Hello,

Our robotics club runs beginners' evenings and wants a small insect-like walking robot with six legs and a pair of feelers. Members will program it and watch how it works, so the mechanism and the electronics must be visible with the robot closed. We need about ten a year. It carries no payload and stays indoors, dry, on table tops, vinyl and short carpet.

It must walk forwards and backwards, turn, and lift its feet over a 10 mm cable. When it touches a wall or a piece of furniture on either side, it should notice and back away.

To fit our storage boxes it may be at most 370 mm long with its feelers and 160 mm high. At any point of its step it may be at most 330 mm wide over the feet. Children lift it by the body, so keep it under 750 g with batteries. It should walk for an hour on batteries from any supermarket, with a nominal 6 V supply for the drives. One switch must cut all power, and changing batteries should take no more than one hand tool.

Our members already own the controller: a 24-pin BASIC module with pin rows 15.24 mm apart, which needs 5.5 to 15 V. It is programmed over a 9-pin serial cable, and that has to plug in without opening the robot.

The maker will be a small model-making workshop. At this volume no moulds or press tools can be paid for, and one person assembles each robot at a bench.

Regards,
The club's equipment officer

The designer's answer:

**What a 750 g insect asks of its legs**

With six legs, three feet can always stand while three move. The tripod is the front and rear foot of one side and the middle foot of the other. The middle foot then carries about half the weight. I expect 650 g, so that is 0.65 × 9.81 / 2 = 3.2 N. It also scrubs sideways as it presses down; I take a friction of 1. This is the worst load in walking.

**Three servos instead of twelve**

Two servos a leg would give every foot its own path. At 37 g each, nine more servos add 333 g and bring the robot to about 980 g, far over the limit. A single motor with cranks is light but can't stride differently on the two sides, so it can't steer.

Three standard hobby servos are enough. One on each side swings that side's front and rear legs together. A third, in the centre, tilts both middle legs: it presses one foot down, which lifts the corner feet on that side, while the other middle foot rises. Striding one side against the other turns the robot, and reversing the phase backs it away.

**How long a leg the centre servo can press down**

The leg reaches 88 mm out from a hip pin 64 mm above the floor. Weight and scrub give 3.2 × (88 + 64) = 490 N mm at the hip. The rod pulls 16.5 mm below the pin, so it carries about 30 N, and on a 7 mm servo arm that is 0.21 N m. Pin friction brings it to an estimated 0.23 N m. The servo stalls at 0.31 N m on 4.8 V, and at an estimated 0.27 on run-down cells.

Legs stretched to the 330 mm width would reach about 105 mm. They would need 0.23 N m before friction and leave almost nothing on old cells, so 88 mm stays.

The peak is short. At full lean, with the body tilted about 5 degrees, the foot stands 75 mm out and the rod pulls 18 mm from the hip: 3.2 × 75 / 18 = 13 N, on an effective 5.8 mm at the servo, or 0.08 N m. The servo can sustain about 0.13.

**Cranked wires for the corner legs**

On each side a 1.6 mm spring-steel wire drops through the front and rear legs, 23 mm from their pins. A drive wire is clamped to it and runs to the servo horn at 13 mm radius. With 45 degrees each way the horn moves 13 × sin 45 = 9.2 mm, which swings the hips 24 degrees.

Ball-jointed rods would be stiffer but need more joints. Here the wires themselves flex to take up the horn's rise and the legs' arcs. The price is compliance. The sustained 0.13 N m gives 10 N in the rod and 10 × 23 / 88 = 2.6 N at the feet, near the point where they slip. At an estimated 0.53 mm a newton, the wires then swallow 5.3 of the 9.2 mm.

**A clear channel that holds hips and servos**

The hips need a stiff vertical wall and the electronics a flat floor. A bent aluminium channel would do both but hide the works. I use a 3 mm clear polycarbonate deck, 241 mm long and 58 mm wide, with a 16 mm high rail bonded along each edge. Fingers and tenons locate the joints. Acrylic would be as clear, but only 2.8 mm of sheet remains below the middle hip's hole and a screw clamps there, so the tougher plastic is right.

The side servos sit in notches in the rails. A bulkhead under the deck carries the centre servo, its shaft towards the tail.

**Sixty hips and legs a year**

Each hip is a brass post and fork on a 2.5 mm steel pin. The pin is pressed into the post's tongue and runs greased in the fork. One pair of pieces serves all six legs. Flats on the post set the pin upright at the corners and lengthwise in the middle.

The legs are 6.35 × 0.8 mm copper tube with one bend. Aluminium tube would be lighter, but copper takes soft solder, which fixes the fork and the middle leg's horn without a clamp. A rubber grommet on each tube is the foot.

**Two batteries, one switch**

Four AA cells give the servos 6 V. Under load a worn set falls to an estimated 4.25 V, below the controller's 5.5 V minimum. The module therefore gets its own 9 V battery. A two-pole toggle cuts both.

Four cells side by side would fill 57 mm or more of the deck's 58 mm width whichever way they lie, and leave no way past for the 9 V battery's leads. Stacked two by two they stand 30 mm high, which the height limit allows. The 9 V battery lies crosswise behind them; lengthwise it would run past the end of the deck.

The cell holder's live eyelets face the 9 V battery's steel clip. Packed as close as they go, the two would lie 0.3 mm apart with room for tape only, and a short could burn someone. So I keep them 1.7 mm apart, and a fixed wall of 1 mm polycarbonate stands between. It also covers the upper eyelets, which the 9 V battery passes on its way in.

**Leads, feelers and the serial cable**

The servo leads run under the chassis, come up through a slot at the nose and coil above the board. The serial socket hangs under the board and looks down through a window in the deck. Each feeler is a 1 mm spring wire on a lever switch on the cover. Children will bend over it, and a bare end would be a 1 mm spike, so each wire's free end is turned back into a closed loop 7 mm across. The feeler leads enter through the cover's open sides, and the toggle's plug is reached the same way. No battery lead goes to the cover.

**What the shop makes**

At ten robots a year everything made here comes from sheet, bar, tube and wire. The deck, rails and bulkhead are routed, and their inside corners allow for a 1.25 mm radius. The acrylic cover is laser-cut, bent hot and drilled. The wall between the batteries is cut from thin sheet and bent hot. Posts and forks are turned and milled; legs and rods are bent. Servos, switches, connectors, collars and plugs are bought.

**Putting it together and opening it again**

Legs are soldered, pinned and screwed to the loose rails, where a straight driver has room. The centre servo goes on the loose bulkhead. The board goes on the deck, and then the frame and the battery wall are bonded with light-curing acrylic, which has no solvent to craze the clamped plastic. The tilt rod is clamped with all six feet on the table. Cells, side servos, rods and cover follow.

For new cells, two hex screws release the cover. The cell holder's tie opens by hand.

**Check against the brief**

- Length: met. A feeler tip 200 mm ahead of centre and a rear foot swung 133 mm behind it make 333 mm of the 370 mm allowed.
- Width: met. A lifted middle foot reaches 156 mm from the centreline and an opposite corner foot 138 mm, so 294 mm of 330 mm. The feelers are wider and pull off their switches for storage.
- Height: met at about 135 mm, over the feeler leads, or 147 mm at full lean; the limit is 160 mm.
- Mass: about 650 g against 750 g, estimated from the parts; to be confirmed on a scale.
- 10 mm cable: met by geometry. The pressed foot drops 21 mm, which lifts the corner feet about 20 mm; the free middle foot rises higher still.
- Walking, turning, reversing: provided for. Stride on carpet is to be tested, because the wires shorten it on a grippy floor.
- Touch: met for walls and broad furniture ahead. A wall alongside pushes the feeler inwards, which moves the lever away from its switch, so it can go unnoticed. The feelers span 475 mm but ride about 80 mm or more above the floor as the body rocks, so lower objects pass beneath. A leg under about 40 mm wide, dead ahead, reaches the nose first. In these three cases the target is missed. The feelers need switches that close whichever way the wire is pushed, and a low touch bar must run across ahead of the front feet. Its height has to be worked out, as it must still clear the 10 mm cable while the body rocks.
- One hour: to be tested. At an estimated mean of 0.75 A the cells must deliver 0.75 Ah, and once they are run down the servos get less than their rated 4.8 V. Either a step-up converter must hold 4.8 V, or the servos' maker must confirm that they work on 4.25 V.
- 6 V drive supply, supermarket batteries, one switch: met, with 4 × 1.5 V from AA cells, a 9 V block and a toggle that cuts both.
- One tool for batteries: met, a 5.5 mm spanner.
- Controller, serial access, visible works: met. The 24-pin socket has 15.24 mm rows and 9 V, within 5.5 to 15 V; the cable plugs in from below; deck, rails and cover are clear.
- Ten a year without moulds or press tools: met, by cutting, turning, milling and bending.
- One person at a bench: provided for by the loose sub-assemblies, to be tried on the first robot.

Two weak spots stay open. A blocked leg at servo stall on 4.8 V puts 0.31 / 0.013 = 24 N in the rod and can bend the wires for good, so each side horn needs a servo saver that gives way first. The hips have no seals or thrust washers and rely on grease; a long walk must show their wear and how often to grease them.

Not yet in the model that follows, and holding up its release:
- touch from the side, low down and dead ahead
- servo savers on the side horns
- a settled servo supply for run-down cells

design.py (build123d, millimetres) builds the pieces and their assembly, and ends with product, the parts list, where each made piece names the folder of its shop programs. Its other words: bodies: what moves as one, the first standing still; joins: how the copies of a body hold; joints: a tree, each at 0 in the pose drawn; stops: copies that meet at the end of a range; loops: pins that close a linkage; cables: drawn only; order: each copy with the way it comes from, and how far; show: about six seconds of the product at work; yearly: how many are made in a year; spec: the ratings, loads, sizes and flows of such a product; drives: what moves each axis; balances: it walks, flies, swims or balances. Part 1 of 3:

FILE: design.py
"""A six-legged walker moved by three hobby servos. The nose is at -x, the robot's left at -y."""
from collections import defaultdict, namedtuple
from itertools import count
from math import cos, hypot, pi, radians, sin, sqrt

from build123d import *


LEFT, RIGHT = -1, 1
SIDES = {"left": LEFT, "right": RIGHT}
BASE = (Align.CENTER, Align.CENTER, Align.MIN)
HANG = (Align.CENTER, Align.CENTER, Align.MAX)
END_PLAY = 0.05  # at each face of a swivel
BREAK = 0.3  # lead-in chamfer

# Chassis: a polycarbonate deck with a rail finger-jointed and bonded down each edge
SHEET = 3
DECK_TOP, DECK_W, DECK_HALF, NOSE_R, TAIL_X = 74, 58, 120.5, 15, 109
DECK_UNDER = DECK_TOP - SHEET
RAIL_FRONT, RAIL_REAR, RAIL_BOTTOM, RAIL_LOW_R, RAIL_TOP_R = -99, 108, 58, 9, 4
RAIL_IN = DECK_W / 2
RAIL_OUT = RAIL_IN + SHEET
TAB_W, TENON_H, TENON_Z, TAB_PLAY = 14, 4, 65, 0.1  # the bulkhead's tab and tenons
FINGER_W, FINGERS_AT = 10, (-10, 10)  # the deck's fingers, beside each corner hip and over the middle one
CORNER_R = 1.25  # what the router leaves in an inside corner
TIE_SLOT_L = 5
LEAD_SLOT_X, LEAD_SLOT_L, LEAD_SLOT_W = -90, 24, 8  # passes a servo plug
M3_CLEAR, M25_CLEAR, M2_CLEAR = 3.4, 2.9, 2.4

# Cover
COVER_T, COVER_TOP, COVER_HALF, COVER_BEND_R = 2.5, 110, 103.5, 3
COVER_END, COVER_NOSE_R, COVER_TAIL_X, COVER_SCREW_X = 117, 10, 107, 110.5
COVER_UNDER = COVER_TOP - COVER_T
INSERT_D = 4  # M3 heat-set inserts in the deck take the cover's screws

# Legs
TUBE_D, TUBE_WALL, LEG_OUT, LEG_BEND_R, TUBE_END_Z = 6.35, 0.8, 88, 22, 1.5
HIP_Y, HIP_Z, MIDDLE_X, HIP_PITCH = 42.5, 64, 10, 77
FRONT_X, REAR_X = MIDDLE_X - HIP_PITCH, MIDDLE_X + HIP_PITCH
FRONT_TOE, REAR_TOE = 22, 2  # degrees forward
MIDDLE_LIFT = {LEFT: 4, RIGHT: 0}
CRANK = 23  # hip pin to coupling rod
FOOT_D, FOOT_H, FOOT_BORE, FOOT_GROOVE_D, FOOT_GROOVE_W = 14.3, 6.4, 5.6, 11.1, 1.2  # a 7/32 inch grommet, stretched over the tube
LEG_HORN_T, LEG_HORN_OUT, LEG_HORN_DOWN, LEG_HORN_R, LEG_HORN_L = 2, 20, 16.5, 3.5, 19.5
HORN_TABS, HORN_TAB_W, HORN_TAB_H, HORN_TAB_HOLE = (22, 32), 2, 1.5, 2.9

# Hip hinge, measured from its pin. The pin is pressed into the tongue and runs, greased, in both ears. It takes up its play at 0.4 degrees
# and the faces would close only at 1.8, so a corner leg's 234 N mm are 56 N along each ear, 17 MPa on the pin, and do not prise the fork.
HIP_PIN_D, HIP_PIN_L, EAR_HOLE, EAR_MOUTH, TONGUE_HOLE, TONGUE_MOUTH = 2.5, 6, 2.54, 3.3, 2.48, 2.9
SLOT_W, TONGUE_T, KNUCKLE = 2.9, 2.7, 3.5
SLOT_MOUTH = 2.5  # the slot's lead-in begins so far from the pin
ANVIL_FLAT, ANVIL_FLAT_L = 2.75, 2.5  # on the ear that backs the tongue as the pin is pressed in
FORK_L, FORK_SPIGOT_D, FORK_SPIGOT_L = 9.5, 4.65, 10
DOWEL_D, DOWEL_L, DOWEL_HOLE, DOWEL_TUBE_HOLE = 2, 5, 2.02, 2.05  # clocks the fork in its tube, from below
MIDDLE_DOWEL, CORNER_DOWEL = 12.5, 16.5  # across the hip pin and parallel to it
POST_L, FLANGE_D, FLANGE_T = HIP_Y - RAIL_OUT, 8.5, 0.8
# the key is shorter than the thinnest sheet, so that the hip screw clamps the rail between flange and washer
KEY_D, KEY_FLATS, KEY_L, KEY_PLAY = 6.3, 4.8, SHEET - 0.4, 0.05  # clocks the post in the rail
POST_TAP, POST_DRILL = 6, 7.2
HIP_WASHER_D, HIP_WASHER_T, WASHER_D, WASHER_T = 9, 0.8, 7, 0.5

# Standard-size hobby servo, measured from the shaft and the underside of its lugs
SERVO_L, SERVO_W, SERVO_BELOW, SERVO_ABOVE, SERVO_MID = 40.4, 19.8, 26.6, 9.4, 10
LUG_SPAN, LUG_W, LUG_T, LUG_PITCH, LUG_ROWS, LUG_HOLE = 55, 18, 2.5, 48, 10, 4.2
SERVO_BOSS_D, SERVO_BOSS_TOP, SPLINE_D, SPLINE_TEETH, SPLINE_TOP = 13, 10.9, 5.9, 25, 14.9
LEAD_EXIT, LEAD_GROMMET = -23, 1.5
HOUSING_H, LABEL_X, LABEL = 0.6, 16.3, (8.4, 12, 0.2)
ARM_UNDER, ARM_T, ARM_L, ARM_PIN, ARM_HOLE_PITCH, HUB_D, HUB_UNDER = 14.4, 2, 21.5, 13, 3.2, 9, 11.4
CUT_ARM_L = 17  # a side horn's forward arm is cut back, 2.8 clear of the tilt rod
TILT_ARM_L, TILT_ARM_PIN = 14, 7
ARM_TOP = ARM_UNDER + ARM_T
SERVO_X, SERVO_Z, SERVO_PLAY = 35.5, 57.5, 0.2
HORN_LEAN = 5  # degrees forward
STRIDE_MID = HORN_LEAN + 3  # the stride's middle lies 3 degrees behind upright, as the front legs are toed forward
TILT_LEAN = 3.5  # degrees to the left
STRIDE, TILT = 45, 45  # each way from centre, at the servo: 24 degrees each way at a corner hip, 15 down and 26 up at a middle one

# Rods, collars and connectors
WIRE_D, WIRE_HOLE, WIRE_BEND_R = 1.6, 1.7, 3.2
WIRE_FLEX = 4  # degrees each way that a clamped rod may spring
ROD_Z, ROD_IN, ROD_END_Z = 85.5, 31, 52.5
DRIVE_RUN, DRIVE_END_Z, CLAMPS_AT = 45, 56.5, (6.5, 41)  # the clamps, ahead of the drive rod's bend
SLEEVE_D, SLEEVE_BORE, SLEEVE_L = 3.6, 1.8, 15
COLLAR_L, PIN_COLLAR_D, CLAMP_COLLAR_D, CLAMP_BORE = 5, 6, 8, 3.3  # model wheel collars, 1/16 and 1/8 inch
CONNECTOR_D, CONNECTOR_L, WIRE_AT = 5, 7.1, 3.8  # model pushrod connector, measured from its shoulder
STEM_D, STEM_L, STEM_HOLE = 2.48, 4.8, 2.55
RETAINER_D, RETAINER_T, RETAINER_LIP = 6, 2, 2.2
GROOVE_D, GROOVE_W, CLIP_D, CLIP_T = 1.9, 0.55, 4.5, 0.5  # DIN 6799, size 1.9
TILT_TAIL = 18
TILT_KINK = 7  # the tilt rod's slight bend, to the right of its middle connector

# Feelers and their subminiature lever switches
SWITCH_L, SWITCH_W, SWITCH_T, SWITCH_HOLES, SWITCH_HOLE_Y = 19.8, 9.5, 6.4, 9.5, -1.85
SWITCH_X, SWITCH_Y, SWITCH_YAW = -88, 15.5, 28
TERMINAL_PITCH, TERMINAL_L = 8, 3.5
LEVER_PIVOT, LEVER_L, LEVER_W, LEVER_T, LEVER_REST, LEVER_TRAVEL = (-8, 5.6), 25, 4, 0.4, 8, 10
BLADE_L, BARREL_D, BARREL_L = 5.5, 2.2, 7  # a push-on receptacle takes the lever's tip at its full width
FEELER_D, FEELER_R, FEELER_STUB, FEELER_AHEAD, FEELER_SPAN, FEELER_ANGLE = 1, 2.5, 13, 55, 200, 62
FEELER_DROP, FEELER_TIP_DROP, FEELER_EYE = 10, 22, 6

# Two-pole miniature toggle, measured from the cover's top
TOGGLE_X, TOGGLE_HOLE, BUSH_D, BUSH_TOP, TOGGLE_PIVOT = 7, 6.4, 6, 6.5, 4
TOGGLE_BODY, TOGGLE_NECK, TOGGLE_LUG_L, TOGGLE_LUGS = (11.4, 13, 9.5), 1.5, 3.5, (4, 2.4)
TOGGLE_L, TOGGLE_THROW, TOGGLE_NUT_AF, TOGGLE_NUT_T, TOGGLE_FRAME_T = 13.5, 13, 8, 1.6, 0.4

# Batteries
TAPE_L, TAPE_W, TAPE_T = 46, 28, 1.5  # double-sided foam under the 9 V clip, hook-and-loop under the cell holder
PACK_Z = DECK_TOP + TAPE_T
HOLDER_L, HOLDER_W, HOLDER_H, HOLDER_R, HOLDER_WALL, HOLDER_X, HOLDER_Y = 57.5, 31.5, 30, 6, 1.8, 42.5, -11.25
CELL_D, CELL_L, CELL_Y, CELL_ZS = 14.3, 50.3, 7.7, (8, 22.8)  # IEC R6
CRADLE_D, CRADLE_LIP, CRADLE_MOUTH, FINGER_GAP = 14.6, 2.7, 13.6, 8
EYELET_D, EYELET_BORE, EYELET_H = 3, 1.6, 0.4
WALL_T, WALL_H, WALL_FOOT, WALL_BEND_R, WALL_GAP = 1, 28, 6, 1, 0.3  # between the holder's eyelets and the 9 V battery's clip
BLOCK_L, BLOCK_W, BLOCK_H, BLOCK_R, BLOCK_X, BLOCK_END_Y = 46, 26.5, 17.5, 2, 86.9, 17.5  # IEC 6LR61
BLOCK_RIM, BLOCK_RIM_H = 1.2, 0.8  # the can's rolled edge
BLOCK_CLIP_L, BLOCK_CLIP_T, BLOCK_CLIP_LIP, BLOCK_CLIP_GRIP = 30, 0.4, 0.6, 0.1
STUD_PITCH, STUD_L, STUD_DS = 12.7, 2.5, (5.8, 8.2)  # 9 V press studs
SNAP_L, SNAP_W, SNAP_T, SNAP_Z = 26, 13.5, 7.5, 8.5
SNAP_RIDGE_L, SNAP_RIDGE_W, SNAP_RIDGE_H = 18, 4, 1
TIE_W, TIE_T, TIE_HEAD, TIE_PLAY = 2.5, 1, 4.5, 0.2
PACK_TIE_X, RAIL_TIE_X, RAIL_TIE_Z, RAIL_TIE_LOOP = 42, -16, 62, (5, 10)
COIL_TIE_AT, COIL_TIE_LOOP, WIRE_TAPE_AT = Vector(-49, 14.5, 103.5), (12.4, 3.4), Vector(-44, 1, 129)
LEAD_Y, LEAD_Z, LEAD_TIE_XS, LEAD_TIE_LOOP = 29.7, 54.2, (-22, 4), (1.6, 4.2)  # the side servos' leads, under the rails
HOOD_TIE_AT, HOOD_TIE_LOOP = Vector(-8, 0, 95.5), (1.6, 5.4)  # bundles the toggle's four leads
COIL_R, COIL_XS, COIL_LOW, COIL_LANE = 10, (-61, -43), 97, 3.7  # the servo leads' spare length

# Controller board, measured from its middle
BOARD_L, BOARD_W, BOARD_T, BOARD_R, BOARD_X, SPACER_D, SPACER_L = 68, 48, 1.6, 1, -50, 5, 4
BOARD_Z = DECK_TOP + SPACER_L
BOARD_HOLE, BOARD_HOLES = 2.7, ((-30.5, 0), (-30.5, 20.5), (30.5, 20.5), (30.5, -20.5))
PITCH, PIN_D, PIN_HOLE = 2.54, 0.64, 1  # 0.1 inch grid
SPARE_HOLES = [(-31.75 + PITCH * i, -21.8 + PITCH * j) for i in range(10) for j in range(7) if i < 5 or j < 2]
MODULE_AT, MODULE_L, MODULE_ROWS, MODULE_HOLE, SOCKET_H = (-5, 0.6), 30.5, 15.24, 0.8, 4.2  # 24-pin DIP
SERIAL_AT, SERIAL_FLANGE, SERIAL_PITCH, SERIAL_ROWS, SERIAL_H = (-7, 16), (30.8, 12.5), 2.77, 2.84, 4.5  # DE-9 socket under the board
SERIAL_WINDOW = (32, 13.5)  # it looks down through the deck, so that a plug goes in with the cover on
CORE_D, TWIST_R, LEAD_PITCH = 1.2, 0.65, 1.3  # insulated hook-up wire: alone, twisted in pairs, and side by side

# Plugs and headers, measured from the middle of their row of pins. None goes on turned round, and none with a supply goes on another's header.
HEADER_H, HEADER_PIN_H, PIN_TAIL, PIN_COLLAR = 3, 6, 1.2, (1.4, 0.4)
PLUG_PLAY, PLUG_FLOOR, CONTACT_W, CONTACT_L, SHROUD_T = 0.05, 0.8, 1.6, 10, 0.8
J_L, J_W, J_H, J_KEY, J_SHROUD_H = 8, 2.7, 13, (0.8, 1.5), 9.5  # J-type servo plug, with its key at the signal end
KK_FRONT, KK_BACK, KK_END, KK_H, KK_RIB = 1.5, 3.3, 1.5, 11.5, 1  # Molex KK: the pins lie off centre, near the header's wall
XH_PITCH, XH_FRONT, XH_BACK, XH_END, XH_H, XH_RIB, XH_LIP_H = 2.5, 1.5, 2.55, 1.6, 7.5, 1, 1  # JST XH plug
XH_FLOOR, XH_SHROUD_H, XH_PIN_H, XH_CONTACT_L = 2.3, 7, 4.2, 6  # its header and contact
Kind = namedtuple("Kind", "header plug ways pitch wired floor high contact")
SERVO_KIND = Kind("Signal", "Servo", 3, PITCH, (0, 1, 2), HEADER_H, J_H, CONTACT_L)
FEELER_KIND = Kind("Feeler", "Feeler", 4, PITCH, (0, 1), HEADER_H, KK_H, CONTACT_L)
PACK_KIND, LOGIC_KIND, TOGGLE_KIND = (Kind(name, name, ways, XH_PITCH, wired, XH_FLOOR, XH_H, XH_CONTACT_L)
                                      for name, ways, wired in (("Battery", 2, (0, 1)), ("Logic", 3, (0, 1)), ("Toggle", 4, (0, 1, 2, 3))))
# kind, x, y and turn on the board: left, centre and right servo, left and right feeler, 6 V pack, 9 V battery, toggle
HEADERS = [*[(SERVO_KIND, x, -13.5, 90) for x in (-3.5, 3, 9.5)], (FEELER_KIND, -14.5, -14, 0), (FEELER_KIND, 7.8, 20.3, 0),
           (PACK_KIND, 17.5, 12.6, 0), (LOGIC_KIND, 27.5, 12.6, 0), (TOGGLE_KIND, 20, 20.3, 0)]
FEELER_PLUGS, PACK_PLUG, LOGIC_PLUG, TOGGLE_PLUG = (3, 4), 5, 6, 7

# Places that follow from the sizes
LUG_XS = (SERVO_MID - LUG_PITCH / 2, SERVO_MID + LUG_PITCH / 2)
LUG_Z, LUG_GRIP = SERVO_Z + LUG_ROWS / 2, LUG_T + SHEET
NOTCH_L, NOTCH_TOP = SERVO_L + 2 * SERVO_PLAY, SERVO_Z + SERVO_W / 2 + SERVO_PLAY
FINGER_XS = [MIDDLE_X] + [hip + x for hip in (FRONT_X, REAR_X) for x in FINGERS_AT]
LINK_X = MIDDLE_X + LEG_HORN_T / 2 + END_PLAY + WIRE_AT  # the tilt rod lies behind all three horns
BULKHEAD_X = MIDDLE_X + LEG_HORN_T / 2 - ARM_TOP  # its rear face
TILT_PIN = Vector(0, -SERVO_MID - TILT_ARM_PIN * sin(radians(TILT_LEAN)), SERVO_Z - TILT_ARM_PIN * cos(radians(TILT_LEAN)))
GROOVE_AT = ARM_T + 2 * END_PLAY  # from a connector's shoulder
DRIVE_Y = RAIL_OUT + ARM_TOP + END_PLAY + WIRE_AT
DRIVE_X, DRIVE_Z = SERVO_X - ARM_PIN * sin(radians(HORN_LEAN)), SERVO_Z + ARM_PIN * cos(radians(HORN_LEAN))


def crank_pin(x, toe, side):
    return Vector(x - CRANK * sin(radians(toe)), side * (HIP_Y + CRANK * cos(radians(toe))), ROD_Z)


def horn_pin(side):
    return Vector(0, side * HIP_Y, HIP_Z) + Vector(0, side * LEG_HORN_OUT, -LEG_HORN_DOWN).rotate(Axis.X, side * MIDDLE_LIFT[side])


def rod_plane(side):
    """Midway between the coupling rod's two ends, with y toward the body."""
    front, rear = crank_pin(FRONT_X, FRONT_TOE, side), crank_pin(REAR_X, REAR_TOE, side)
    return Plane((front + rear) / 2, x_dir=(front - rear) * side, z_dir=(0, 0, 1))


ROD_L = (crank_pin(FRONT_X, FRONT_TOE, LEFT) - crank_pin(REAR_X, REAR_TOE, LEFT)).length
DRIVE_AT = rod_plane(LEFT).to_local_coords(Vector(DRIVE_X, -DRIVE_Y, ROD_Z))
KINK_AT = TILT_PIN - (horn_pin(LEFT) - TILT_PIN).normalized() * TILT_KINK
LINK_WAY = {side: (horn_pin(side) - KINK_AT).normalized() for side in (LEFT, RIGHT)}

# Centre lines of the bent pieces
LEG_LINE = [(FORK_L, 0, 0), (LEG_OUT, 0, 0), (LEG_OUT, 0, TUBE_END_Z - HIP_Z)]
COUPLING_LINE = [(-ROD_L / 2, 0, ROD_END_Z - ROD_Z), (-ROD_L / 2, 0, 0), (-ROD_L / 2, ROD_IN, 0), (ROD_L / 2, ROD_IN, 0), (ROD_L / 2, 0, 0), (ROD_L / 2, 0, ROD_END_Z - ROD_Z)]
TILT_LINE = [horn_pin(LEFT) + LINK_WAY[LEFT] * TILT_TAIL - KINK_AT, Vector(), horn_pin(RIGHT) + LINK_WAY[RIGHT] * TILT_TAIL - KINK_AT]


def drive_line(side):
    out = DRIVE_AT.Y - ROD_IN
    return [(side * DRIVE_RUN, 0, 0), (0, 0, 0), (0, out, 0), (0, out, DRIVE_END_Z - ROD_Z - WIRE_D)]


def feeler_line(side):
    """The free end is turned up and back into a closed eye, as children bend over it."""
    bend = FEELER_STUB + FEELER_AHEAD
    tip = Vector(bend + FEELER_SPAN * cos(radians(FEELER_ANGLE)), -side * FEELER_SPAN * sin(radians(FEELER_ANGLE)), -FEELER_TIP_DROP)
    rise, back = Vector(0, 0, FEELER_EYE), (Vector(bend, 0, -FEELER_DROP) - tip).normalized() * FEELER_EYE
    eye = [tip + rise, tip + rise + back, tip + back + Vector(0, 0, FEELER_D / 2 + 0.2)]
    return [Vector(0, 0, 0), Vector(FEELER_STUB, 0, 0), Vector(bend, 0, -FEELER_DROP), tip, *eye]


def switch_plane(side):
    """x toward the lever's tip, y toward the lever; the left switch lies the other way up."""
    way = (-cos(radians(SWITCH_YAW)), side * sin(radians(SWITCH_YAW)), 0)
    return Plane((SWITCH_X, side * SWITCH_Y, COVER_TOP + SWITCH_T / 2), x_dir=way, z_dir=(0, 0, side))


SWITCH_SCREWS = [switch_plane(side).from_local_coords((k * SWITCH_HOLES / 2, SWITCH_HOLE_Y, 0)) for side in (LEFT, RIGHT) for k in (-1, 1)]


def header_pins(ways, pitch=PITCH):
    return [(pitch * (k - (ways - 1) / 2), 0) for k in range(ways)]


MODULE_PINS = [(x, k * MODULE_ROWS / 2) for x, _ in header_pins(12) for k in (-1, 1)]
SERIAL_PINS = [(SERIAL_PITCH * k / 2, SERIAL_ROWS / 2 * (-1) ** (k % 2)) for k in range(-4, 5)]
HEADER_HOLES = [[(x + u * cos(radians(turn)), y + u * sin(radians(turn))) for u, _ in header_pins(kind.ways, kind.pitch)] for kind, x, y, turn in HEADERS]


def half_section(*points):
    """The (radius, z) outline of a round piece, for revolve."""
    return Face(Wire.make_polygon([(r, 0, z) for r, z in points]))


def bent(line, d, radius, wall=0):
    """Wire or tube along a centre line."""
    with BuildPart() as p:
        with BuildLine() as path:
            FilletPolyline(*line, radius=radius)
        with BuildSketch(Plane(line[0], z_dir=Vector(line[1]) - Vector(line[0]))):
            Circle(d / 2)
            if wall:
                Circle(d / 2 - wall, mode=Mode.SUBTRACT)
        sweep(path=path.wire())
    return p.part


# ---------------------------------------------------------------- chassis and cover

def reliefs(x, y, wide, high):
    """The centres of the router's reliefs in the four corners of a slot."""
    inset = CORNER_R / sqrt(2)
    return [(x + i * (wide / 2 - inset), y + j * (high / 2 - inset)) for i in (-1, 1) for j in (-1, 1)]


def root_reliefs(x, y, wide, way):
    """The same on both sides of a tab that points along way, +1 or -1 in y."""
    inset = CORNER_R / sqrt(2)
    return [(x + i * (wide / 2 + inset), y + way * inset) for i in (-1, 1)]


def make_deck():
    with BuildPart() as p:
        with BuildSketch():
            with BuildLine():
                FilletPolyline((TAIL_X, RAIL_IN), (-DECK_HALF, RAIL_IN), (-DECK_HALF, -RAIL_IN), (TAIL_X, -RAIL_IN), radius=NOSE_R)
                ThreePointArc((TAIL_X, -RAIL_IN), (DECK_HALF, 0), (TAIL_X, RAIL_IN))
            make_face()
            with Locations(*[(x, 0) for x in FINGER_XS]):
                Rectangle(FINGER_W, 2 * RAIL_OUT)
            with Locations(*[c for x in FINGER_XS for side in (LEFT, RIGHT) for c in root_reliefs(x, side * RAIL_IN, FINGER_W, side)]):
                Circle(CORNER_R, mode=Mode.SUBTRACT)
            with Locations((-COVER_SCREW_X, 0), (COVER_SCREW_X, 0)):
                Circle(INSERT_D / 2, mode=Mode.SUBTRACT)
            with Locations(*[(BOARD_X + x, y) for x, y in BOARD_HOLES]):
                Circle(M25_CLEAR / 2, mode=Mode.SUBTRACT)
            with Locations((LEAD_SLOT_X, 0)):
                SlotOverall(LEAD_SLOT_L, LEAD_SLOT_W, rotation=90, mode=Mode.SUBTRACT)
            with Locations((BOARD_X + SERIAL_AT[0], SERIAL_AT[1])):
                RectangleRounded(*SERIAL_WINDOW, CORNER_R, mode=Mode.SUBTRACT)
            with Locations((BULKHEAD_X - SHEET / 2, 0)):
                RectangleRounded(SHEET + TAB_PLAY, TAB_W + 2 * CORNER_R, CORNER_R, mode=Mode.SUBTRACT)
            # ways for the battery tie
            with Locations((PACK_TIE_X, HOLDER_Y + HOLDER_W / 2 - TIE_PLAY + SHEET / 2)):
                RectangleRounded(TIE_SLOT_L, SHEET, CORNER_R, mode=Mode.SUBTRACT)
            with Locations((PACK_TIE_X, HOLDER_Y - HOLDER_W / 2 + TIE_PLAY)):
                RectangleRounded(TIE_SLOT_L, 2 * SHEET, CORNER_R, align=(Align.CENTER, Align.MAX), mode=Mode.SUBTRACT)
        extrude(amount=SHEET)
    return p.part


def make_rail():
    """Drawn flat: x along the robot, y its height above the floor."""
    notch = (FINGER_W + TAB_PLAY, 2 * SHEET)
    with BuildPart() as p:
        with BuildSketch() as s:
            with Locations((RAIL_FRONT, RAIL_BOTTOM)):
                Rectangle(RAIL_REAR - RAIL_FRONT, DECK_TOP - RAIL_BOTTOM, align=Align.MIN)
            fillet(s.vertices().group_by(Axis.Y)[0], RAIL_LOW_R)
            fillet(s.vertices().group_by(Axis.Y)[-1], RAIL_TOP_R)
            with Locations(*[(x, DECK_TOP) for x in FINGER_XS]):
                Rectangle(*notch, mode=Mode.SUBTRACT)
            with Locations((BULKHEAD_X - SHEET / 2, TENON_Z)):
                RectangleRounded(SHEET + TAB_PLAY, TENON_H + 2 * CORNER_R, CORNER_R, mode=Mode.SUBTRACT)
            with Locations(*[c for x in FINGER_XS for c in reliefs(x, DECK_TOP, *notch)]):
                Circle(CORNER_R, mode=Mode.SUBTRACT)
            with Locations((SERVO_X + SERVO_MID, NOTCH_TOP)):
                RectangleRounded(NOTCH_L, SERVO_W, CORNER_R, align=(Align.CENTER, Align.MAX), mode=Mode.SUBTRACT)
            with Locations(*[(SERVO_X + x, LUG_Z) for x in LUG_XS]):
                Circle(M3_CLEAR / 2, mode=Mode.SUBTRACT)
            with Locations((RAIL_TIE_X, RAIL_TIE_Z + SHEET / 2)):
                RectangleRounded(TIE_SLOT_L, SHEET, CORNER_R, mode=Mode.SUBTRACT)
            # keyed holes: the corner hips' pins stand upright, the middle hip's lies lengthwise
            for x, turn in ((FRONT_X, 0), (MIDDLE_X, 90), (REAR_X, 0)):
                with Locations((x, HIP_Z)):
                    RectangleRounded(KEY_D + KEY_PLAY, KEY_FLATS + KEY_PLAY, CORNER_R, rotation=turn, mode=Mode.SUBTRACT)
        extrude(amount=SHEET)
    return p.part


def make_bulkhead():
    # carries the centre servo
    with BuildPart() as p:
        with BuildSketch():
            with Locations((0, (RAIL_BOTTOM + DECK_UNDER) / 2)):
                Rectangle(DECK_W, DECK_UNDER - RAIL_BOTTOM)
            with Locations((0, DECK_UNDER)):
                Rectangle(TAB_W, 2 * SHEET)
            with Locations((0, TENON_Z)):
                Rectangle(2 * RAIL_OUT, TENON_H)
            with Locations(*root_reliefs(0, DECK_UNDER, TAB_W, 1), *[(x, y) for side in (LEFT, RIGHT) for y, x in root_reliefs(TENON_Z, side * RAIL_IN, TENON_H, side)]):
                Circle(CORNER_R, mode=Mode.SUBTRACT)
            with Locations((0, NOTCH_TOP)):
                RectangleRounded(NOTCH_L, SERVO_W, CORNER_R, align=(Align.CENTER, Align.MAX), mode=Mode.SUBTRACT)
            with Locations((-LUG_PITCH / 2, LUG_Z), (LUG_PITCH / 2, LUG_Z)):
                Circle(M3_CLEAR / 2, mode=Mode.SUBTRACT)
        extrude(amount=SHEET)
    return p.part


def make_cover():
    high, inner = COVER_TOP - DECK_TOP, COVER_HALF - COVER_T
    with BuildPart() as p:
        with BuildSketch(Plane.XZ) as s:
            half = [(inner, high - COVER_T), (inner, 0), (COVER_END + 1, 0), (COVER_END + 1, COVER_T), (COVER_HALF, COVER_T), (COVER_HALF, high)]
            Polygon(*half, *[(-x, z) for x, z in half[::-1]], align=None)
            for corners, radius in (((half[0], half[4]), COVER_BEND_R), ((half[1], half[5]), COVER_BEND_R + COVER_T)):
                fillet([v for v in s.vertices() if any(hypot(abs(v.X) - x, v.Y - z) < 0.01 for x, z in corners)], radius)
        extrude(amount=DECK_W / 2, both=True)
        with BuildSketch():
            with BuildLine():
                FilletPolyline((COVER_TAIL_X, RAIL_IN), (-COVER_END, RAIL_IN), (-COVER_END, -RAIL_IN), (COVER_TAIL_X, -RAIL_IN), radius=COVER_NOSE_R)
                ThreePointArc((COVER_TAIL_X, -RAIL_IN), (COVER_END, 0), (COVER_TAIL_X, RAIL_IN))
            make_face()
        extrude(amount=high, mode=Mode.INTERSECT)
        with BuildSketch():
            with Locations((-COVER_SCREW_X, 0), (COVER_SCREW_X, 0)):
                Circle(M3_CLEAR / 2)
            with Locations((TOGGLE_X, 0)):
                Circle(TOGGLE_HOLE / 2)
            with Locations(*[(v.X, v.Y) for v in SWITCH_SCREWS]):
                Circle(M2_CLEAR / 2)
        extrude(amount=high, mode=Mode.SUBTRACT)
    return p.part


def make_battery_wall():
    """Keeps the cell holder's live eyelets from the 9 V battery and its steel clip. Its foot is bonded to the deck, under the holder's end."""
    with BuildPart() as p:
        with BuildSketch(Plane.XZ) as s:
            Polygon((WALL_T, 0), (WALL_T, WALL_H), (0, WALL_H), (0, WALL_T), (WALL_T - WALL_FOOT, WALL_T), (WALL_T - WALL_FOOT, 0), align=None)
            for x, z, radius in ((0, WALL_T, WALL_BEND_R), (WALL_T, 0, WALL_BEND_R + WALL_T)):
                fillet([v for v in s.vertices() if hypot(v.X - x, v.Y - z) < 0.01], radius)
        extrude(amount=HOLDER_W / 2, both=True)
    return p.part


def make_battery_tape():
    with BuildPart() as p:
        Box(TAPE_L, TAPE_W, TAPE_T, align=BASE)
    return p.part


# ---------------------------------------------------------------- legs, about the hip pin, reaching along +x

def make_corner_leg():
    tube = bent(LEG_LINE, TUBE_D, LEG_BEND_R, TUBE_WALL)
    with BuildPart() as p:
        add(tube)
        with Locations((CRANK, 0, 0)):
            Cylinder(WIRE_HOLE / 2, 2 * TUBE_D, mode=Mode.SUBTRACT)
        with Locations((CORNER_DOWEL, 0, 0)):
            Cylinder(DOWEL_TUBE_HOLE / 2, TUBE_D, align=HANG, mode=Mode.SUBTRACT)
    return p.part


def make_middle_leg():
    tube = bent(LEG_LINE, TUBE_D, LEG_BEND_R, TUBE_WALL)
    with BuildPart() as p:
        add(tube)
        with Locations(*[(x, 0, 0) for x in HORN_TABS]):
            Cylinder(HORN_TAB_HOLE / 2, TUBE_D, align=HANG, mode=Mode.SUBTRACT)
        with Locations((MIDDLE_DOWEL, 0, 0)):
            Cylinder(DOWEL_TUBE_HOLE / 2, TUBE_D, align=HANG, mode=Mode.SUBTRACT)
    return p.part


def make_leg_horn():
    """Drawn flat, y up. Two tabs locate it in the tube."""
    root, top = LEG_HORN_OUT - LEG_HORN_R, -TUBE_D / 2
    with BuildPart() as p:
        with BuildSketch():
            with BuildLine():
                tip = CenterArc((LEG_HORN_OUT, -LEG_HORN_DOWN), LEG_HORN_R, 180, 135)
                Polyline(tip @ 1, (root + LEG_HORN_L, top - LEG_HORN_T), (root + LEG_HORN_L, top), (root, top), tip @ 0)
            make_face()
            with Locations(*[(x, top) for x in HORN_TABS]):
                Rectangle(HORN_TAB_W, 2 * HORN_TAB_H)
            with Locations((LEG_HORN_OUT, -LEG_HORN_DOWN)):
                Circle(STEM_HOLE / 2, mode=Mode.SUBTRACT)
        extrude(amount=LEG_HORN_T)
    return p.part


def make_hip_post():
    """The fixed half of the hinge: z points out of the rail, the pin lies along x."""
    r, end = TUBE_D / 2, -POST_L - KEY_L
    with BuildPart() as p:
        with BuildSketch(Plane.XZ):
            with BuildLine():
                Polyline((0, r), (0, end), (KEY_D / 2 - BREAK, end), (KEY_D / 2, end + BREAK), (KEY_D / 2, -POST_L), (FLANGE_D / 2, -POST_L), (FLANGE_D / 2, FLANGE_T - POST_L), (r, FLANGE_T - POST_L), (r, 0))
                CenterArc((0, 0), r, 0, 90)
            make_face()
        revolve()
        with Locations(*[(k * (TONGUE_T + TUBE_D) / 2, 0, -KNUCKLE) for k in (-1, 1)]):
            Box(TUBE_D, 2 * TUBE_D, 2 * TUBE_D, align=BASE, mode=Mode.SUBTRACT)
        with Locations(*[(k * (KEY_FLATS + TUBE_D) / 2, 0, -POST_L) for k in (-1, 1)]):
            Box(TUBE_D, 2 * TUBE_D, 2 * KEY_L, align=HANG, mode=Mode.SUBTRACT)
        with Locations(Plane.YZ.offset(TONGUE_T / 2)):
            CounterSinkHole(TONGUE_HOLE / 2, TONGUE_MOUTH / 2, TUBE_D, 90)
        revolve(half_section((0, end), (1.5, end), (1.5, end + POST_TAP), (1.25, end + POST_TAP), (1.25, end + POST_DRILL), (0, end + POST_DRILL + 0.75)), mode=Mode.SUBTRACT)
    return p.part


def make_hip_fork():
    """The leg's half of the hinge; its spigot is dowelled and soldered into the tube. The pin slips through the ear at +x
    and is pressed through the tongue until it bottoms in a recess of the anvil, on which the other ear lies with its flat."""
    r, spigot, end = TUBE_D / 2, FORK_SPIGOT_D / 2, FORK_L + FORK_SPIGOT_L
    with BuildPart() as p:
        with BuildSketch(Plane.XZ):
            with BuildLine():
                Polyline((0, -r), (0, end), (spigot - BREAK, end), (spigot, end - BREAK), (spigot, FORK_L), (r, FORK_L), (r, 0))
                CenterArc((0, 0), r, -90, 90)
            make_face()
        revolve()
        with Locations((0, 0, KNUCKLE)):
            Box(SLOT_W, 2 * TUBE_D, 2 * TUBE_D, align=HANG, mode=Mode.SUBTRACT)
        with BuildSketch(Plane.XZ):  # lead-in for the tongue
            Polygon((0, SLOT_W / 2 - SLOT_MOUTH), (-SLOT_W, -SLOT_W / 2 - SLOT_MOUTH), (SLOT_W, -SLOT_W / 2 - SLOT_MOUTH), align=None)
        extrude(amount=TUBE_D, both=True, mode=Mode.SUBTRACT)
        with Locations((-ANVIL_FLAT - r, 0, ANVIL_FLAT_L)):
            Box(TUBE_D, 2 * TUBE_D, 2 * TUBE_D, align=HANG, mode=Mode.SUBTRACT)
        with Locations(Plane.YZ.offset(r)):
            CounterSinkHole(EAR_HOLE / 2, EAR_MOUTH / 2, 2 * TUBE_D, 90)
        for z, turn in ((MIDDLE_DOWEL, (90, 0, 0)), (CORNER_DOWEL, (0, 90, 0))):
            with Locations((0, 0, z)):
                Cylinder(DOWEL_HOLE / 2, TUBE_D, rotation=turn, mode=Mode.SUBTRACT)
    return p.part


def make_foot():
    flange = (FOOT_H - FOOT_GROOVE_W) / 2
    with BuildPart() as p:
        Cylinder(FOOT_D / 2, FOOT_H, align=BASE)
        fillet(p.edges().filter_by(GeomType.CIRCLE), flange - 0.3)
        revolve(half_section((FOOT_GROOVE_D / 2, flange), (FOOT_D, flange), (FOOT_D, FOOT_H - flange), (FOOT_GROOVE_D / 2, FOOT_H - flange)), mode=Mode.SUBTRACT)
        Hole(FOOT_BORE / 2)
    return p.part


# ---------------------------------------------------------------- linkage

def make_coupling_rod():
    return bent(COUPLING_LINE, WIRE_D, WIRE_BEND_R)


def make_left_drive_rod():
    return bent(drive_line(LEFT), WIRE_D, WIRE_BEND_R)


def make_right_drive_rod():
    return bent(drive_line(RIGHT), WIRE_D, WIRE_BEND_R)


def make_tilt_rod():
    """One wire works both middle legs, and is clamped in a connector on each of the three horns."""
    return bent(TILT_LINE, WIRE_D, WIRE_BEND_R)


def make_rod_sleeve():
    with BuildPart() as p:
        Cylinder(SLEEVE_D / 2, SLEEVE_L, align=BASE)
        Hole(SLEEVE_BORE / 2)
    return p.part


def make_left_feeler():
    return bent(feeler_line(LEFT), FEELER_D, FEELER_R)


def make_right_feeler():
    return bent(feeler_line(RIGHT), FEELER_D, FEELER_R)


def make_board():
    with BuildPart() as p:
        with BuildSketch():
            RectangleRounded(BOARD_L, BOARD_W, BOARD_R)
            with Locations(*BOARD_HOLES):
                Circle(BOARD_HOLE / 2, mode=Mode.SUBTRACT)
            with Locations(*SPARE_HOLES, *[hole for header in HEADER_HOLES for hole in header]):
                Circle(PIN_HOLE / 2, mode=Mode.SUBTRACT)
            for middle, pins, d in ((MODULE_AT, MODULE_PINS, MODULE_HOLE), (SERIAL_AT, SERIAL_PINS, PIN_HOLE)):
                with Locations(middle), Locations(*pins):
                    Circle(d / 2, mode=Mode.SUBTRACT)
        extrude(amount=BOARD_T)
    return p.part


# ---------------------------------------------------------------- bought units

def collar(d, bore):
    """A ring about z with an M3 screw hole along +x."""
    with BuildPart() as p:
        Cylinder(d / 2, COLLAR_L)
        chamfer(p.edges().filter_by(GeomType.CIRCLE), BREAK)
        Hole(bore / 2)
        with BuildSketch(Plane.YZ):
            Circle(1.5)
        extrude(amount=d, mode=Mode.SUBTRACT)
    return p.part


def make_pin_collar():
    return collar(PIN_COLLAR_D, WIRE_HOLE)


def make_clamp_collar():
    return collar(CLAMP_COLLAR_D, CLAMP_BORE)


def make_rod_connector():
    """Its shoulder, at z = 0, sits on a horn and its grooved stem turns in it. An M2.5 screw in its end clamps the wire in the cross hole."""
    r = CONNECTOR_D / 2
    with BuildPart() as p:
        revolve(half_section((0, -STEM_L), (STEM_D / 2 - BREAK, -STEM_L), (STEM_D / 2, BREAK - STEM_L), (STEM_D / 2, 0), (r, 0), (r, CONNECTOR_L - BREAK), (r - BREAK, CONNECTOR_L), (0, CONNECTOR_L)))
        revolve(half_section((GROOVE_D / 2, -GROOVE_AT), (r, -GROOVE_AT), (r, -GROOVE_AT - GROOVE_W), (GROOVE_D / 2, -GROOVE_AT - GROOVE_W)), mode=Mode.SUBTRACT)
        with Locations((0, 0, WIRE_AT)):
            Cylinder(1.25, CONNECTOR_L, align=BASE, mode=Mode.SUBTRACT)
            Cylinder(WIRE_HOLE / 2, 2 * CONNECTOR_D, rotation=(0, 90, 0), mode=Mode.SUBTRACT)
    return p.part


def make_retainer():
    """Pushed on to a connector's stem until its lip snaps into the groove."""
    with BuildPart() as p:
        Cylinder(RETAINER_D / 2, RETAINER_T, align=BASE)
        chamfer(p.edges().sort_by(Axis.Z)[-1], 2 * BREAK)
        Hole(RETAINER_LIP / 2)
        with Locations((0, 0, CLIP_T)):
            Cylinder(STEM_D / 2, RETAINER_T, align=BASE, mode=Mode.SUBTRACT)
    return p.part


def make_pack_pad():
    with BuildPart() as p:
        Box(TAPE_L, TAPE_W, TAPE_T, align=BASE)
    return p.part


def spline_face():
    return Face(Wire.make_polygon([((SPLINE_D / 2 - 0.3 * (k % 2)) * cos(k * pi / SPLINE_TEETH), (SPLINE_D / 2 - 0.3 * (k % 2)) * sin(k * pi / SPLINE_TEETH), 0) for k in range(2 * SPLINE_TEETH)]))


def make_servo_case():
    with BuildPart() as p:
        with BuildSketch(Plane.XY.offset(-SERVO_BELOW)):
            with Locations((SERVO_MID, 0)):
                RectangleRounded(SERVO_L, SERVO_W, 1.2)
        extrude(amount=SERVO_BELOW + SERVO_ABOVE)
        chamfer(p.faces().sort_by(Axis.Z)[-1].edges(), 0.6)
        for seam in (-SERVO_BELOW + 6, -2):  # the case is in three parts
            with BuildSketch(Plane.XY.offset(seam)):
                with Locations((SERVO_MID, 0)):
                    Rectangle(SERVO_L + 1, SERVO_W + 1)
                    RectangleRounded(SERVO_L - 0.6, SERVO_W - 0.6, 0.9, mode=Mode.SUBTRACT)
            extrude(amount=0.4, mode=Mode.SUBTRACT)
        with BuildSketch(Plane.XZ):  # the gear cover slopes over the motor
            Polygon((24, SERVO_ABOVE), (31, SERVO_ABOVE - 3), (31, SERVO_ABOVE), align=None)
        extrude(amount=SERVO_W, both=True, mode=Mode.SUBTRACT)
        with BuildSketch():
            with Locations((SERVO_MID, 0)):
                RectangleRounded(LUG_SPAN, LUG_W, 1.5)
                with GridLocations(LUG_PITCH, LUG_ROWS, 2, 2):
                    Circle(LUG_HOLE / 2, mode=Mode.SUBTRACT)
        extrude(amount=LUG_T)
        with BuildSketch(Plane.XZ):  # a rib on each lug
            Polygon(*[(SERVO_MID + k * x, z) for k, x, z in ((-1, LUG_SPAN / 2 - 1, LUG_T), (1, LUG_SPAN / 2 - 1, LUG_T), (1, SERVO_L / 2, LUG_T + 2), (-1, SERVO_L / 2, LUG_T + 2))], align=None)
        extrude(amount=0.75, both=True)
        Cylinder(SERVO_BOSS_D / 2, SERVO_BOSS_TOP, align=BASE)
        with Locations((SERVO_MID + 1.5, 0, SERVO_ABOVE)):  # raised gear housing
            Box(19, SERVO_BOSS_D, HOUSING_H, align=BASE)
        with Locations((LABEL_X, 0, SERVO_ABOVE + HOUSING_H)):  # recess for the label
            Box(*LABEL, align=HANG, mode=Mode.SUBTRACT)
        with Locations((SERVO_MID - SERVO_L / 2, 0, LEAD_EXIT)):
            Box(2 * LEAD_GROMMET, 6.5, 3.5)
        with Locations((SERVO_MID, 0, -SERVO_BELOW)):  # the four case screws, sunk in the base
            with GridLocations(SERVO_L - 5.5, SERVO_W - 5.5, 2, 2):
                Cylinder(1.9, 1, align=BASE, mode=Mode.SUBTRACT)
                Cylinder(1.6, 1, align=BASE)
        with Locations((0, 0, LUG_T)):
            Cylinder(SPLINE_D / 2 + 0.05, SERVO_BOSS_TOP, align=BASE, mode=Mode.SUBTRACT)
    return p.part


def make_servo_output():
    with BuildPart() as p:
        extrude(Pos(Z=HUB_UNDER) * spline_face(), SPLINE_TOP - HUB_UNDER, dir=(0, 0, 1))
        with Locations((0, 0, HUB_UNDER)):
            Cylinder(SPLINE_D / 2, HUB_UNDER - LUG_T - END_PLAY, align=HANG)
        with Locations((0, 0, SPLINE_TOP)):
            Cylinder(1.25, 7, align=HANG, mode=Mode.SUBTRACT)
    return p.part


def servo_horn(arms, pin):
    """arms: the angle and reach of each. The one along +x takes a connector's stem."""
    with BuildPart() as p:
        with BuildSketch(Plane.XY.offset(ARM_UNDER)):
            for angle, reach in arms:
                with Locations(Rot(Z=angle)):
                    Polygon((0, -4.2), (reach - 2.4, -2.4), (reach - 2.4, 2.4), (0, 4.2), align=None)
                    with Locations((reach - 2.4, 0)):
                        Circle(2.4)
                    with Locations(*[(r, 0) for r in (pin + k * ARM_HOLE_PITCH for k in range(-1, 3)) if HUB_D / 2 < r < reach - 2]):
                        Circle(0.7, mode=Mode.SUBTRACT)
            with Locations((pin, 0)):  # opened with a drill
                Circle(STEM_HOLE / 2, mode=Mode.SUBTRACT)
        extrude(amount=ARM_T)
        with Locations((0, 0, HUB_UNDER)):
            Cylinder(HUB_D / 2, ARM_TOP - HUB_UNDER, align=BASE)
        extrude(Pos(Z=HUB_UNDER) * spline_face(), SPLINE_TOP - HUB_UNDER, dir=(0, 0, 1), mode=Mode.SUBTRACT)
        Hole(M25_CLEAR / 2)
    return p.part


def cross_horn(side):
    return servo_horn([(0, ARM_L), (side * 90, ARM_L), (180, ARM_L), (-side * 90, CUT_ARM_L)], ARM_PIN)


def make_left_cross_horn():
    return cross_horn(LEFT)


def make_right_cross_horn():
    return cross_horn(RIGHT)


def make_tilt_horn():
    return servo_horn([(0, TILT_ARM_L)], TILT_ARM_PIN)


def make_switch_case():
    with BuildPart() as p:
        Box(SWITCH_L, SWITCH_W, SWITCH_T)
        with Locations((LEVER_PIVOT[0], SWITCH_W / 2, 0)):  # cheeks for the lever's pivot
            Box(3.2, 4.4, SWITCH_T)
        with Locations((LEVER_PIVOT[0], SWITCH_W / 2 + 1.5, 0)):
            Box(4, 3, LEVER_W + 0.1, mode=Mode.SUBTRACT)
        with Locations(LEVER_PIVOT):
            Cylinder(0.55, SWITCH_T, mode=Mode.SUBTRACT)
        with Locations((LEVER_PIVOT[0] + 6, SWITCH_W / 2, 0)):  # the plunger's guide
            Box(3, 5, 3.2, mode=Mode.SUBTRACT)
        with Locations(*[(k * TERMINAL_PITCH, -SWITCH_W / 2, 0) for k in (-1, 0, 1)]):
            Box(0.6, 2 * TERMINAL_L, 2.8)
        with Locations(*[(k * SWITCH_HOLES / 2, SWITCH_HOLE_Y) for k in (-1, 1)]):
            Hole(M2_CLEAR / 2)
    return p.part


def make_switch_lever():
    with BuildPart() as p:
        with BuildSketch(Plane.XZ):
            Rectangle(LEVER_L, LEVER_W, align=(Align.MIN, Align.CENTER))
        extrude(amount=LEVER_T / 2, both=True)
        Cylinder(0.5, SWITCH_T)
        with Locations((6, -1, 0)):  # plunger
            Box(1.6, 2, 2.8)
    return p.part


def make_feeler_socket():
    """A push-on receptacle: the lever's blade goes in at -x, the wire is crimped in at +x."""
    with BuildPart() as p:
        Box(BLADE_L, 1.4, LEVER_W + 0.8, align=(Align.MAX, Align.CENTER, Align.CENTER))
        with BuildSketch(Plane.YZ):
            Circle(BARREL_D / 2)
        extrude(amount=BARREL_L + 1)
        with BuildSketch(Plane.YZ):
            Rectangle(LEVER_T - 0.04, LEVER_W)
        extrude(amount=-BLADE_L, mode=Mode.SUBTRACT)
        with BuildSketch(Plane.YZ.offset(1)):
            Circle(FEELER_D / 2)
        extrude(amount=BARREL_L, mode=Mode.SUBTRACT)
    return p.part


def make_toggle_case():
    long, wide, high = TOGGLE_BODY
    with BuildPart() as p:
        with Locations((0, 0, -COVER_T - TOGGLE_NECK - TOGGLE_FRAME_T)):
            Box(long, wide - 2 * TOGGLE_FRAME_T, high - TOGGLE_FRAME_T, align=HANG)
        with Locations((0, 0, -COVER_T - TOGGLE_NECK - high)):
            with GridLocations(TOGGLE_LUGS[0], 2 * TOGGLE_LUGS[1], 3, 2):
                Box(0.8, 2, TOGGLE_LUG_L, align=HANG)
    return p.part


def make_toggle_frame():
    """The threaded bush, on a steel frame that grips the case."""
    long, wide, high = TOGGLE_BODY
    with BuildPart() as p:
        with Locations((0, 0, -COVER_T - TOGGLE_NECK)):
            Box(long - 2, wide, high - 1, align=HANG)
            with Locations((0, 0, -TOGGLE_FRAME_T)):
                Box(long, wide - 2 * TOGGLE_FRAME_T, high, align=HANG, mode=Mode.SUBTRACT)
            Cylinder(TOGGLE_NUT_AF / 2 + 0.5, TOGGLE_NECK, align=BASE)
            Cylinder(BUSH_D / 2, COVER_T + TOGGLE_NECK + BUSH_TOP, align=BASE)
        with Locations((0, 0, TOGGLE_PIVOT)):
            Sphere(2.15, mode=Mode.SUBTRACT)
            Cylinder(1.9, BUSH_TOP, align=BASE, mode=Mode.SUBTRACT)
    return p.part


def make_toggle_lever():
    with BuildPart() as p:
        with BuildSketch():
            Circle(1.25)
        with BuildSketch(Plane.XY.offset(3.5)):
            Circle(1.25)
        with BuildSketch(Plane.XY.offset(TOGGLE_L)):
            Ellipse(1, 2.6)
        loft(ruled=True)
        Sphere(2.1)
    return p.part


def make_toggle_nut():
    with BuildPart() as p:
        with BuildSketch():
            RegularPolygon(TOGGLE_NUT_AF / 2, 6, major_radius=False)
            Circle(BUSH_D / 2, mode=Mode.SUBTRACT)
        extrude(amount=TOGGLE_NUT_T)
    return p.part


CELLS = [(k * CELL_Y, z, k * (1 if z == CELL_ZS[0] else -1)) for k in (-1, 1) for z in CELL_ZS]  # y, z, the way its plus points

def make_cell_holder():
    """The upper cells snap in from above, the lower ones from the sides once the tie is undone; the press studs face -x."""
    room = HOLDER_L - 2 * HOLDER_WALL
    with BuildPart() as p:
        with BuildSketch(Plane.YZ) as s:
            Rectangle(HOLDER_W, HOLDER_H, align=(Align.CENTER, Align.MIN))
            fillet(s.vertices().group_by(Axis.Y)[-1], HOLDER_R)
        extrude(amount=HOLDER_L / 2, both=True)
        with BuildSketch(Plane.YZ):
            with Locations(*[(y, z) for y, z, _ in CELLS]):
                Circle(CRADLE_D / 2)
            with Locations((0, CELL_ZS[1] + CRADLE_LIP)):
                Rectangle(HOLDER_W, CELL_D, align=(Align.CENTER, Align.MIN))
            with Locations(*[(k * (CELL_Y + CELL_D / 2), CELL_ZS[0]) for k in (-1, 1)]):
                Rectangle(CELL_D, CRADLE_MOUTH)
        extrude(amount=room / 2, both=True, mode=Mode.SUBTRACT)
        with Locations(*[(i * (room - FINGER_GAP) / 2, k * HOLDER_W / 2, CELL_ZS[0]) for i in (-1, 1) for k in (-1, 1)]):  # gaps for a finger
            Box(FINGER_GAP, CELL_D, HOLDER_H, align=BASE, mode=Mode.SUBTRACT)
        for y, z, way in CELLS:  # a stud meets each plus, a spring each minus, and strips link them in series
            with BuildSketch(Plane((way * room / 2, y, z), z_dir=(-way, 0, 0))):
                Circle(2)
            extrude(amount=(room - CELL_L) / 2)
            with BuildSketch(Plane((-way * room / 2, y, z), z_dir=(way, 0, 0))):
                Circle(3.5)
            extrude(amount=(room - CELL_L) / 2)
        for end, cells in ((1, CELLS), (-1, CELLS[1::2])):  # eyelets rivet the contacts to the end walls
            with BuildSketch(Plane.YZ.offset(end * HOLDER_L / 2)):
                with Locations(*[(y, z) for y, z, _ in cells]):
                    Circle(EYELET_D / 2)
                    Circle(EYELET_BORE / 2, mode=Mode.SUBTRACT)
            extrude(amount=end * EYELET_H)
        for k, d in zip((-1, 1), STUD_DS):
            with BuildSketch(Plane((-HOLDER_L / 2, k * STUD_PITCH / 2, SNAP_Z), z_dir=(-1, 0, 0))):
                Circle(d / 2)
            extrude(amount=STUD_L)
    return p.part


def make_cell():
    with BuildPart() as p:
        Cylinder(CELL_D / 2, CELL_L - 1.2, align=BASE)
        chamfer(p.edges().filter_by(GeomType.CIRCLE), 0.4)
        Cylinder(2.55, CELL_L, align=BASE)
    return p.part


def make_logic_battery():
    with BuildPart() as p:
        with BuildSketch():
            RectangleRounded(BLOCK_W, BLOCK_H, BLOCK_R)
        extrude(amount=-BLOCK_L)
        with BuildSketch(Plane.XY.offset(-BLOCK_L)):
            RectangleRounded(BLOCK_W - 2 * BLOCK_RIM, BLOCK_H - 2 * BLOCK_RIM, BLOCK_R - BLOCK_RIM)
        extrude(amount=BLOCK_RIM_H, mode=Mode.SUBTRACT)
        for k, d in zip((-1, 1), STUD_DS):
            with Locations((k * STUD_PITCH / 2, 0)):
                Cylinder(d / 2, STUD_L, align=BASE)
    return p.part


def make_battery_clip():
    """Its leaves grip the 9 V battery's sides, and their lips lie over its edges."""
    with BuildPart() as p:
        with BuildSketch():
            RectangleRounded(BLOCK_W - 2 * BLOCK_CLIP_GRIP + 2 * BLOCK_CLIP_T, BLOCK_H + 2 * BLOCK_CLIP_T, BLOCK_R + BLOCK_CLIP_T)
            RectangleRounded(BLOCK_W - 2 * BLOCK_CLIP_GRIP, BLOCK_H, BLOCK_R, mode=Mode.SUBTRACT)
            Rectangle(BLOCK_W - 2 * BLOCK_CLIP_LIP, BLOCK_H, align=(Align.CENTER, Align.MAX), mode=Mode.SUBTRACT)
        extrude(amount=BLOCK_CLIP_L / 2, both=True)
    return p.part


def battery_snap(thick):
    with BuildPart() as p:
        with BuildSketch():
            SlotOverall(SNAP_L, SNAP_W)
        extrude(amount=thick)
        fillet(p.faces().sort_by(Axis.Z)[-1].edges(), thick / 2.5)
        for k, d in zip((-1, 1), STUD_DS):
            with Locations((k * STUD_PITCH / 2, 0)):
                Cylinder(d / 2, STUD_L, align=BASE, mode=Mode.SUBTRACT)
    return p.part


def make_pack_snap():
    cap = battery_snap(SNAP_T)
    with BuildPart() as p:
        add(cap)
        with BuildSketch(Plane.XY.offset(SNAP_T)):  # a ridge over the leads
            SlotOverall(SNAP_RIDGE_L, SNAP_RIDGE_W)
        extrude(amount=SNAP_RIDGE_H)
        fillet(p.faces().sort_by(Axis.Z)[-1].edges(), 0.8 * SNAP_RIDGE_H)
    return p.part


def make_logic_snap():
    return battery_snap(SNAP_T - 2)


def cable_tie(wide, high, top_r, low_r, head):
    """A closed loop in the y-z plane, standing on z = 0 inside; head is the (y, z) of its lock."""
    with BuildPart() as p:
        for grow, mode in ((TIE_T, Mode.ADD), (0, Mode.SUBTRACT)):
            with BuildSketch(Plane.YZ) as s:
                with Locations((0, high / 2)):
                    Rectangle(wide + 2 * grow, high + 2 * grow)
                fillet(s.vertices().group_by(Axis.Y)[-1], top_r + grow)
                fillet(s.vertices().group_by(Axis.Y)[0], low_r + grow)
            extrude(amount=TIE_W / 2, both=True, mode=mode)
        with Locations((0, *head)):
            Box(TIE_HEAD, TIE_HEAD, TIE_HEAD)
            Box(TIE_W, 2 * TIE_T, TIE_HEAD, rotation=(0 if head[0] else 90, 0, 0), mode=Mode.SUBTRACT)  # the pawl's window
    return p.part


def make_pack_tie():
    """Its lock is drawn down on to the deck, below the clamp collars' way. Undone, it stays in its slots."""
    high = PACK_Z + HOLDER_H - DECK_UNDER
    return cable_tie(HOLDER_W, high, HOLDER_R, 0.1, (-(HOLDER_W + TIE_HEAD) / 2, SHEET + TIE_HEAD / 2))


def make_rail_tie():
    return cable_tie(*RAIL_TIE_LOOP, 0.1, 2, (0, -TIE_HEAD / 2))


def ribbon_tie(wide, high):
    return cable_tie(wide, high, 0.6, 0.6, (-(wide + TIE_HEAD) / 2, high / 4))


def make_lead_tie():
    return ribbon_tie(*LEAD_TIE_LOOP)


def make_hood_tie():
    return ribbon_tie(*HOOD_TIE_LOOP)


def make_coil_tie():
    wide, high = COIL_TIE_LOOP
    return cable_tie(wide, high, 0.8, 0.8, (-(wide + TIE_HEAD) / 2, high / 2))


def make_wire_tape():
    with BuildPart() as p:
        Cylinder(2.1, 11, rotation=(0, 90, 0))
        Cylinder(1.55, 11, rotation=(0, 90, 0), mode=Mode.SUBTRACT)
    return p.part


def make_module_socket():
    with BuildPart() as p:
        Box(MODULE_L, MODULE_ROWS + PITCH, SOCKET_H, align=BASE)
        with GridLocations(MODULE_L / 2 - 1, 1, 2, 1):
            Box(MODULE_L / 2 - 3.5, MODULE_ROWS - PITCH, SOCKET_H, align=BASE, mode=Mode.SUBTRACT)
        with Locations(*MODULE_PINS):
            Cylinder(0.25, BOARD_T + PIN_TAIL, align=HANG)
        with Locations(*[(x, y, SOCKET_H) for x, y in MODULE_PINS]):
            Cylinder(0.24, 3, align=HANG, mode=Mode.SUBTRACT)
    return p.part


def make_controller_module():
    """A small board on 24 pins, with interpreter, memory, resonator and regulator."""
    with BuildPart() as p:
        Box(MODULE_L, MODULE_ROWS + 1.2, 1.6, align=BASE)
        with Locations(*[(x, y, -2.8) for x, y in MODULE_PINS]):
            Cylinder(0.25, 5, align=BASE)
        for x, y, size in ((8, 0, (10.2, 5.3, 1.8)), (-4, 2.4, (4.9, 3.9, 1.6)), (-1, -3, (3.4, 5, 1.5)), (-11, 2.5, (4.5, 2.5, 1.5)), (-9, -3, (3.2, 1.6, 1.6))):
            with Locations((x, y, 1.6)):
                Box(*size, align=BASE)
    return p.part


def make_serial_socket():
    with BuildPart() as p:
        Box(19.2, 10.8, SERIAL_H, align=BASE)
        with BuildSketch(Plane.XY.offset(SERIAL_H)):
            RectangleRounded(*SERIAL_FLANGE, 1)
            with GridLocations(25, 1, 2, 1):
                Circle(1.55, mode=Mode.SUBTRACT)
        extrude(amount=0.8)
        with BuildSketch(Plane.XY.offset(SERIAL_H)) as shell:
            Trapezoid(17.2, 7.9, 80, rotation=180)
            fillet(shell.vertices(), 2.5)
            with Locations(*SERIAL_PINS):
                Circle(0.55, mode=Mode.SUBTRACT)
        extrude(amount=6.8)
        with Locations(*SERIAL_PINS):
            Cylinder(PIN_D / 2, BOARD_T + PIN_TAIL, align=HANG)
    return p.part


def block(long, back, front, high, grow=0):
    """A box on z = 0 about a row of pins along x, from y = -back to y = front."""
    return Solid.make_box(long + 2 * grow, back + front + 2 * grow, high, Plane((-long / 2 - grow, -back - grow, 0)))


def j_body(high, grow=0):
    return block(J_L, J_W / 2, J_W / 2, high, grow)


def j_key(high, grow=0):
    return Pos((J_L - J_KEY[0]) / 2, J_W / 2) * block(J_KEY[0], BREAK, J_KEY[1], high, grow)


def xh_body(kind, high, grow=0):
    return block((kind.ways - 1) * XH_PITCH + 2 * XH_END, XH_BACK, XH_FRONT, high, grow)


def xh_ribs(kind, high, grow=0):
    return [Pos(k * (kind.ways - 1) * XH_PITCH / 2, XH_FRONT) * block(XH_RIB, BREAK, SHROUD_T + PLUG_PLAY, high, grow) for k in (-1, 1)]


def header(kind, bodies, rooms=()):
    """The moulding that carries the pins, less the room for its plug above the floor."""
    with BuildPart() as p:
        add(bodies)
        for room in rooms:
            add(Pos(Z=kind.floor) * room, mode=Mode.SUBTRACT)
        with Locations(*header_pins(kind.ways, kind.pitch)):
            Cylinder(PIN_D / 2, kind.floor, align=BASE, mode=Mode.SUBTRACT)
            Cylinder(PIN_COLLAR[0] / 2, PIN_COLLAR[1], align=BASE, mode=Mode.SUBTRACT)
    return p.part


def plug(kind, body, keys):
    with BuildPart() as p:
        add(body)
        chamfer(p.faces().sort_by(Axis.Z)[0].edges(), BREAK)
        add([Pos(Z=BREAK) * key for key in keys])
        with Locations(*header_pins(kind.ways, kind.pitch)):
            Cylinder(PIN_HOLE / 2, kind.high, align=BASE, mode=Mode.SUBTRACT)
            with Locations((0, 0, PLUG_FLOOR)):  # a cavity for each contact
                Box(CONTACT_W - 0.04, CONTACT_W - 0.04, kind.high, align=BASE, mode=Mode.SUBTRACT)
    return p.part


def make_signal_header():
    """Shrouded, with a slot for the servo plug's key."""
    return header(SERVO_KIND, [j_body(J_SHROUD_H, PLUG_PLAY + SHROUD_T)], [j_body(J_H, PLUG_PLAY), j_key(J_H, PLUG_PLAY)])


def make_servo_plug():
    return plug(SERVO_KIND, j_body(J_H), [j_key(J_H - BREAK)])


def make_feeler_header():
    """Its wall lies between the plug's ribs, and under the plug's body if that is turned round."""
    ways, wall = FEELER_KIND.ways, KK_FRONT + PLUG_PLAY
    return header(FEELER_KIND, [block(ways * PITCH, KK_BACK, wall + SHROUD_T, HEADER_H), block((ways - 1) * PITCH, -wall, wall + SHROUD_T, HEADER_H + HEADER_PIN_H)])
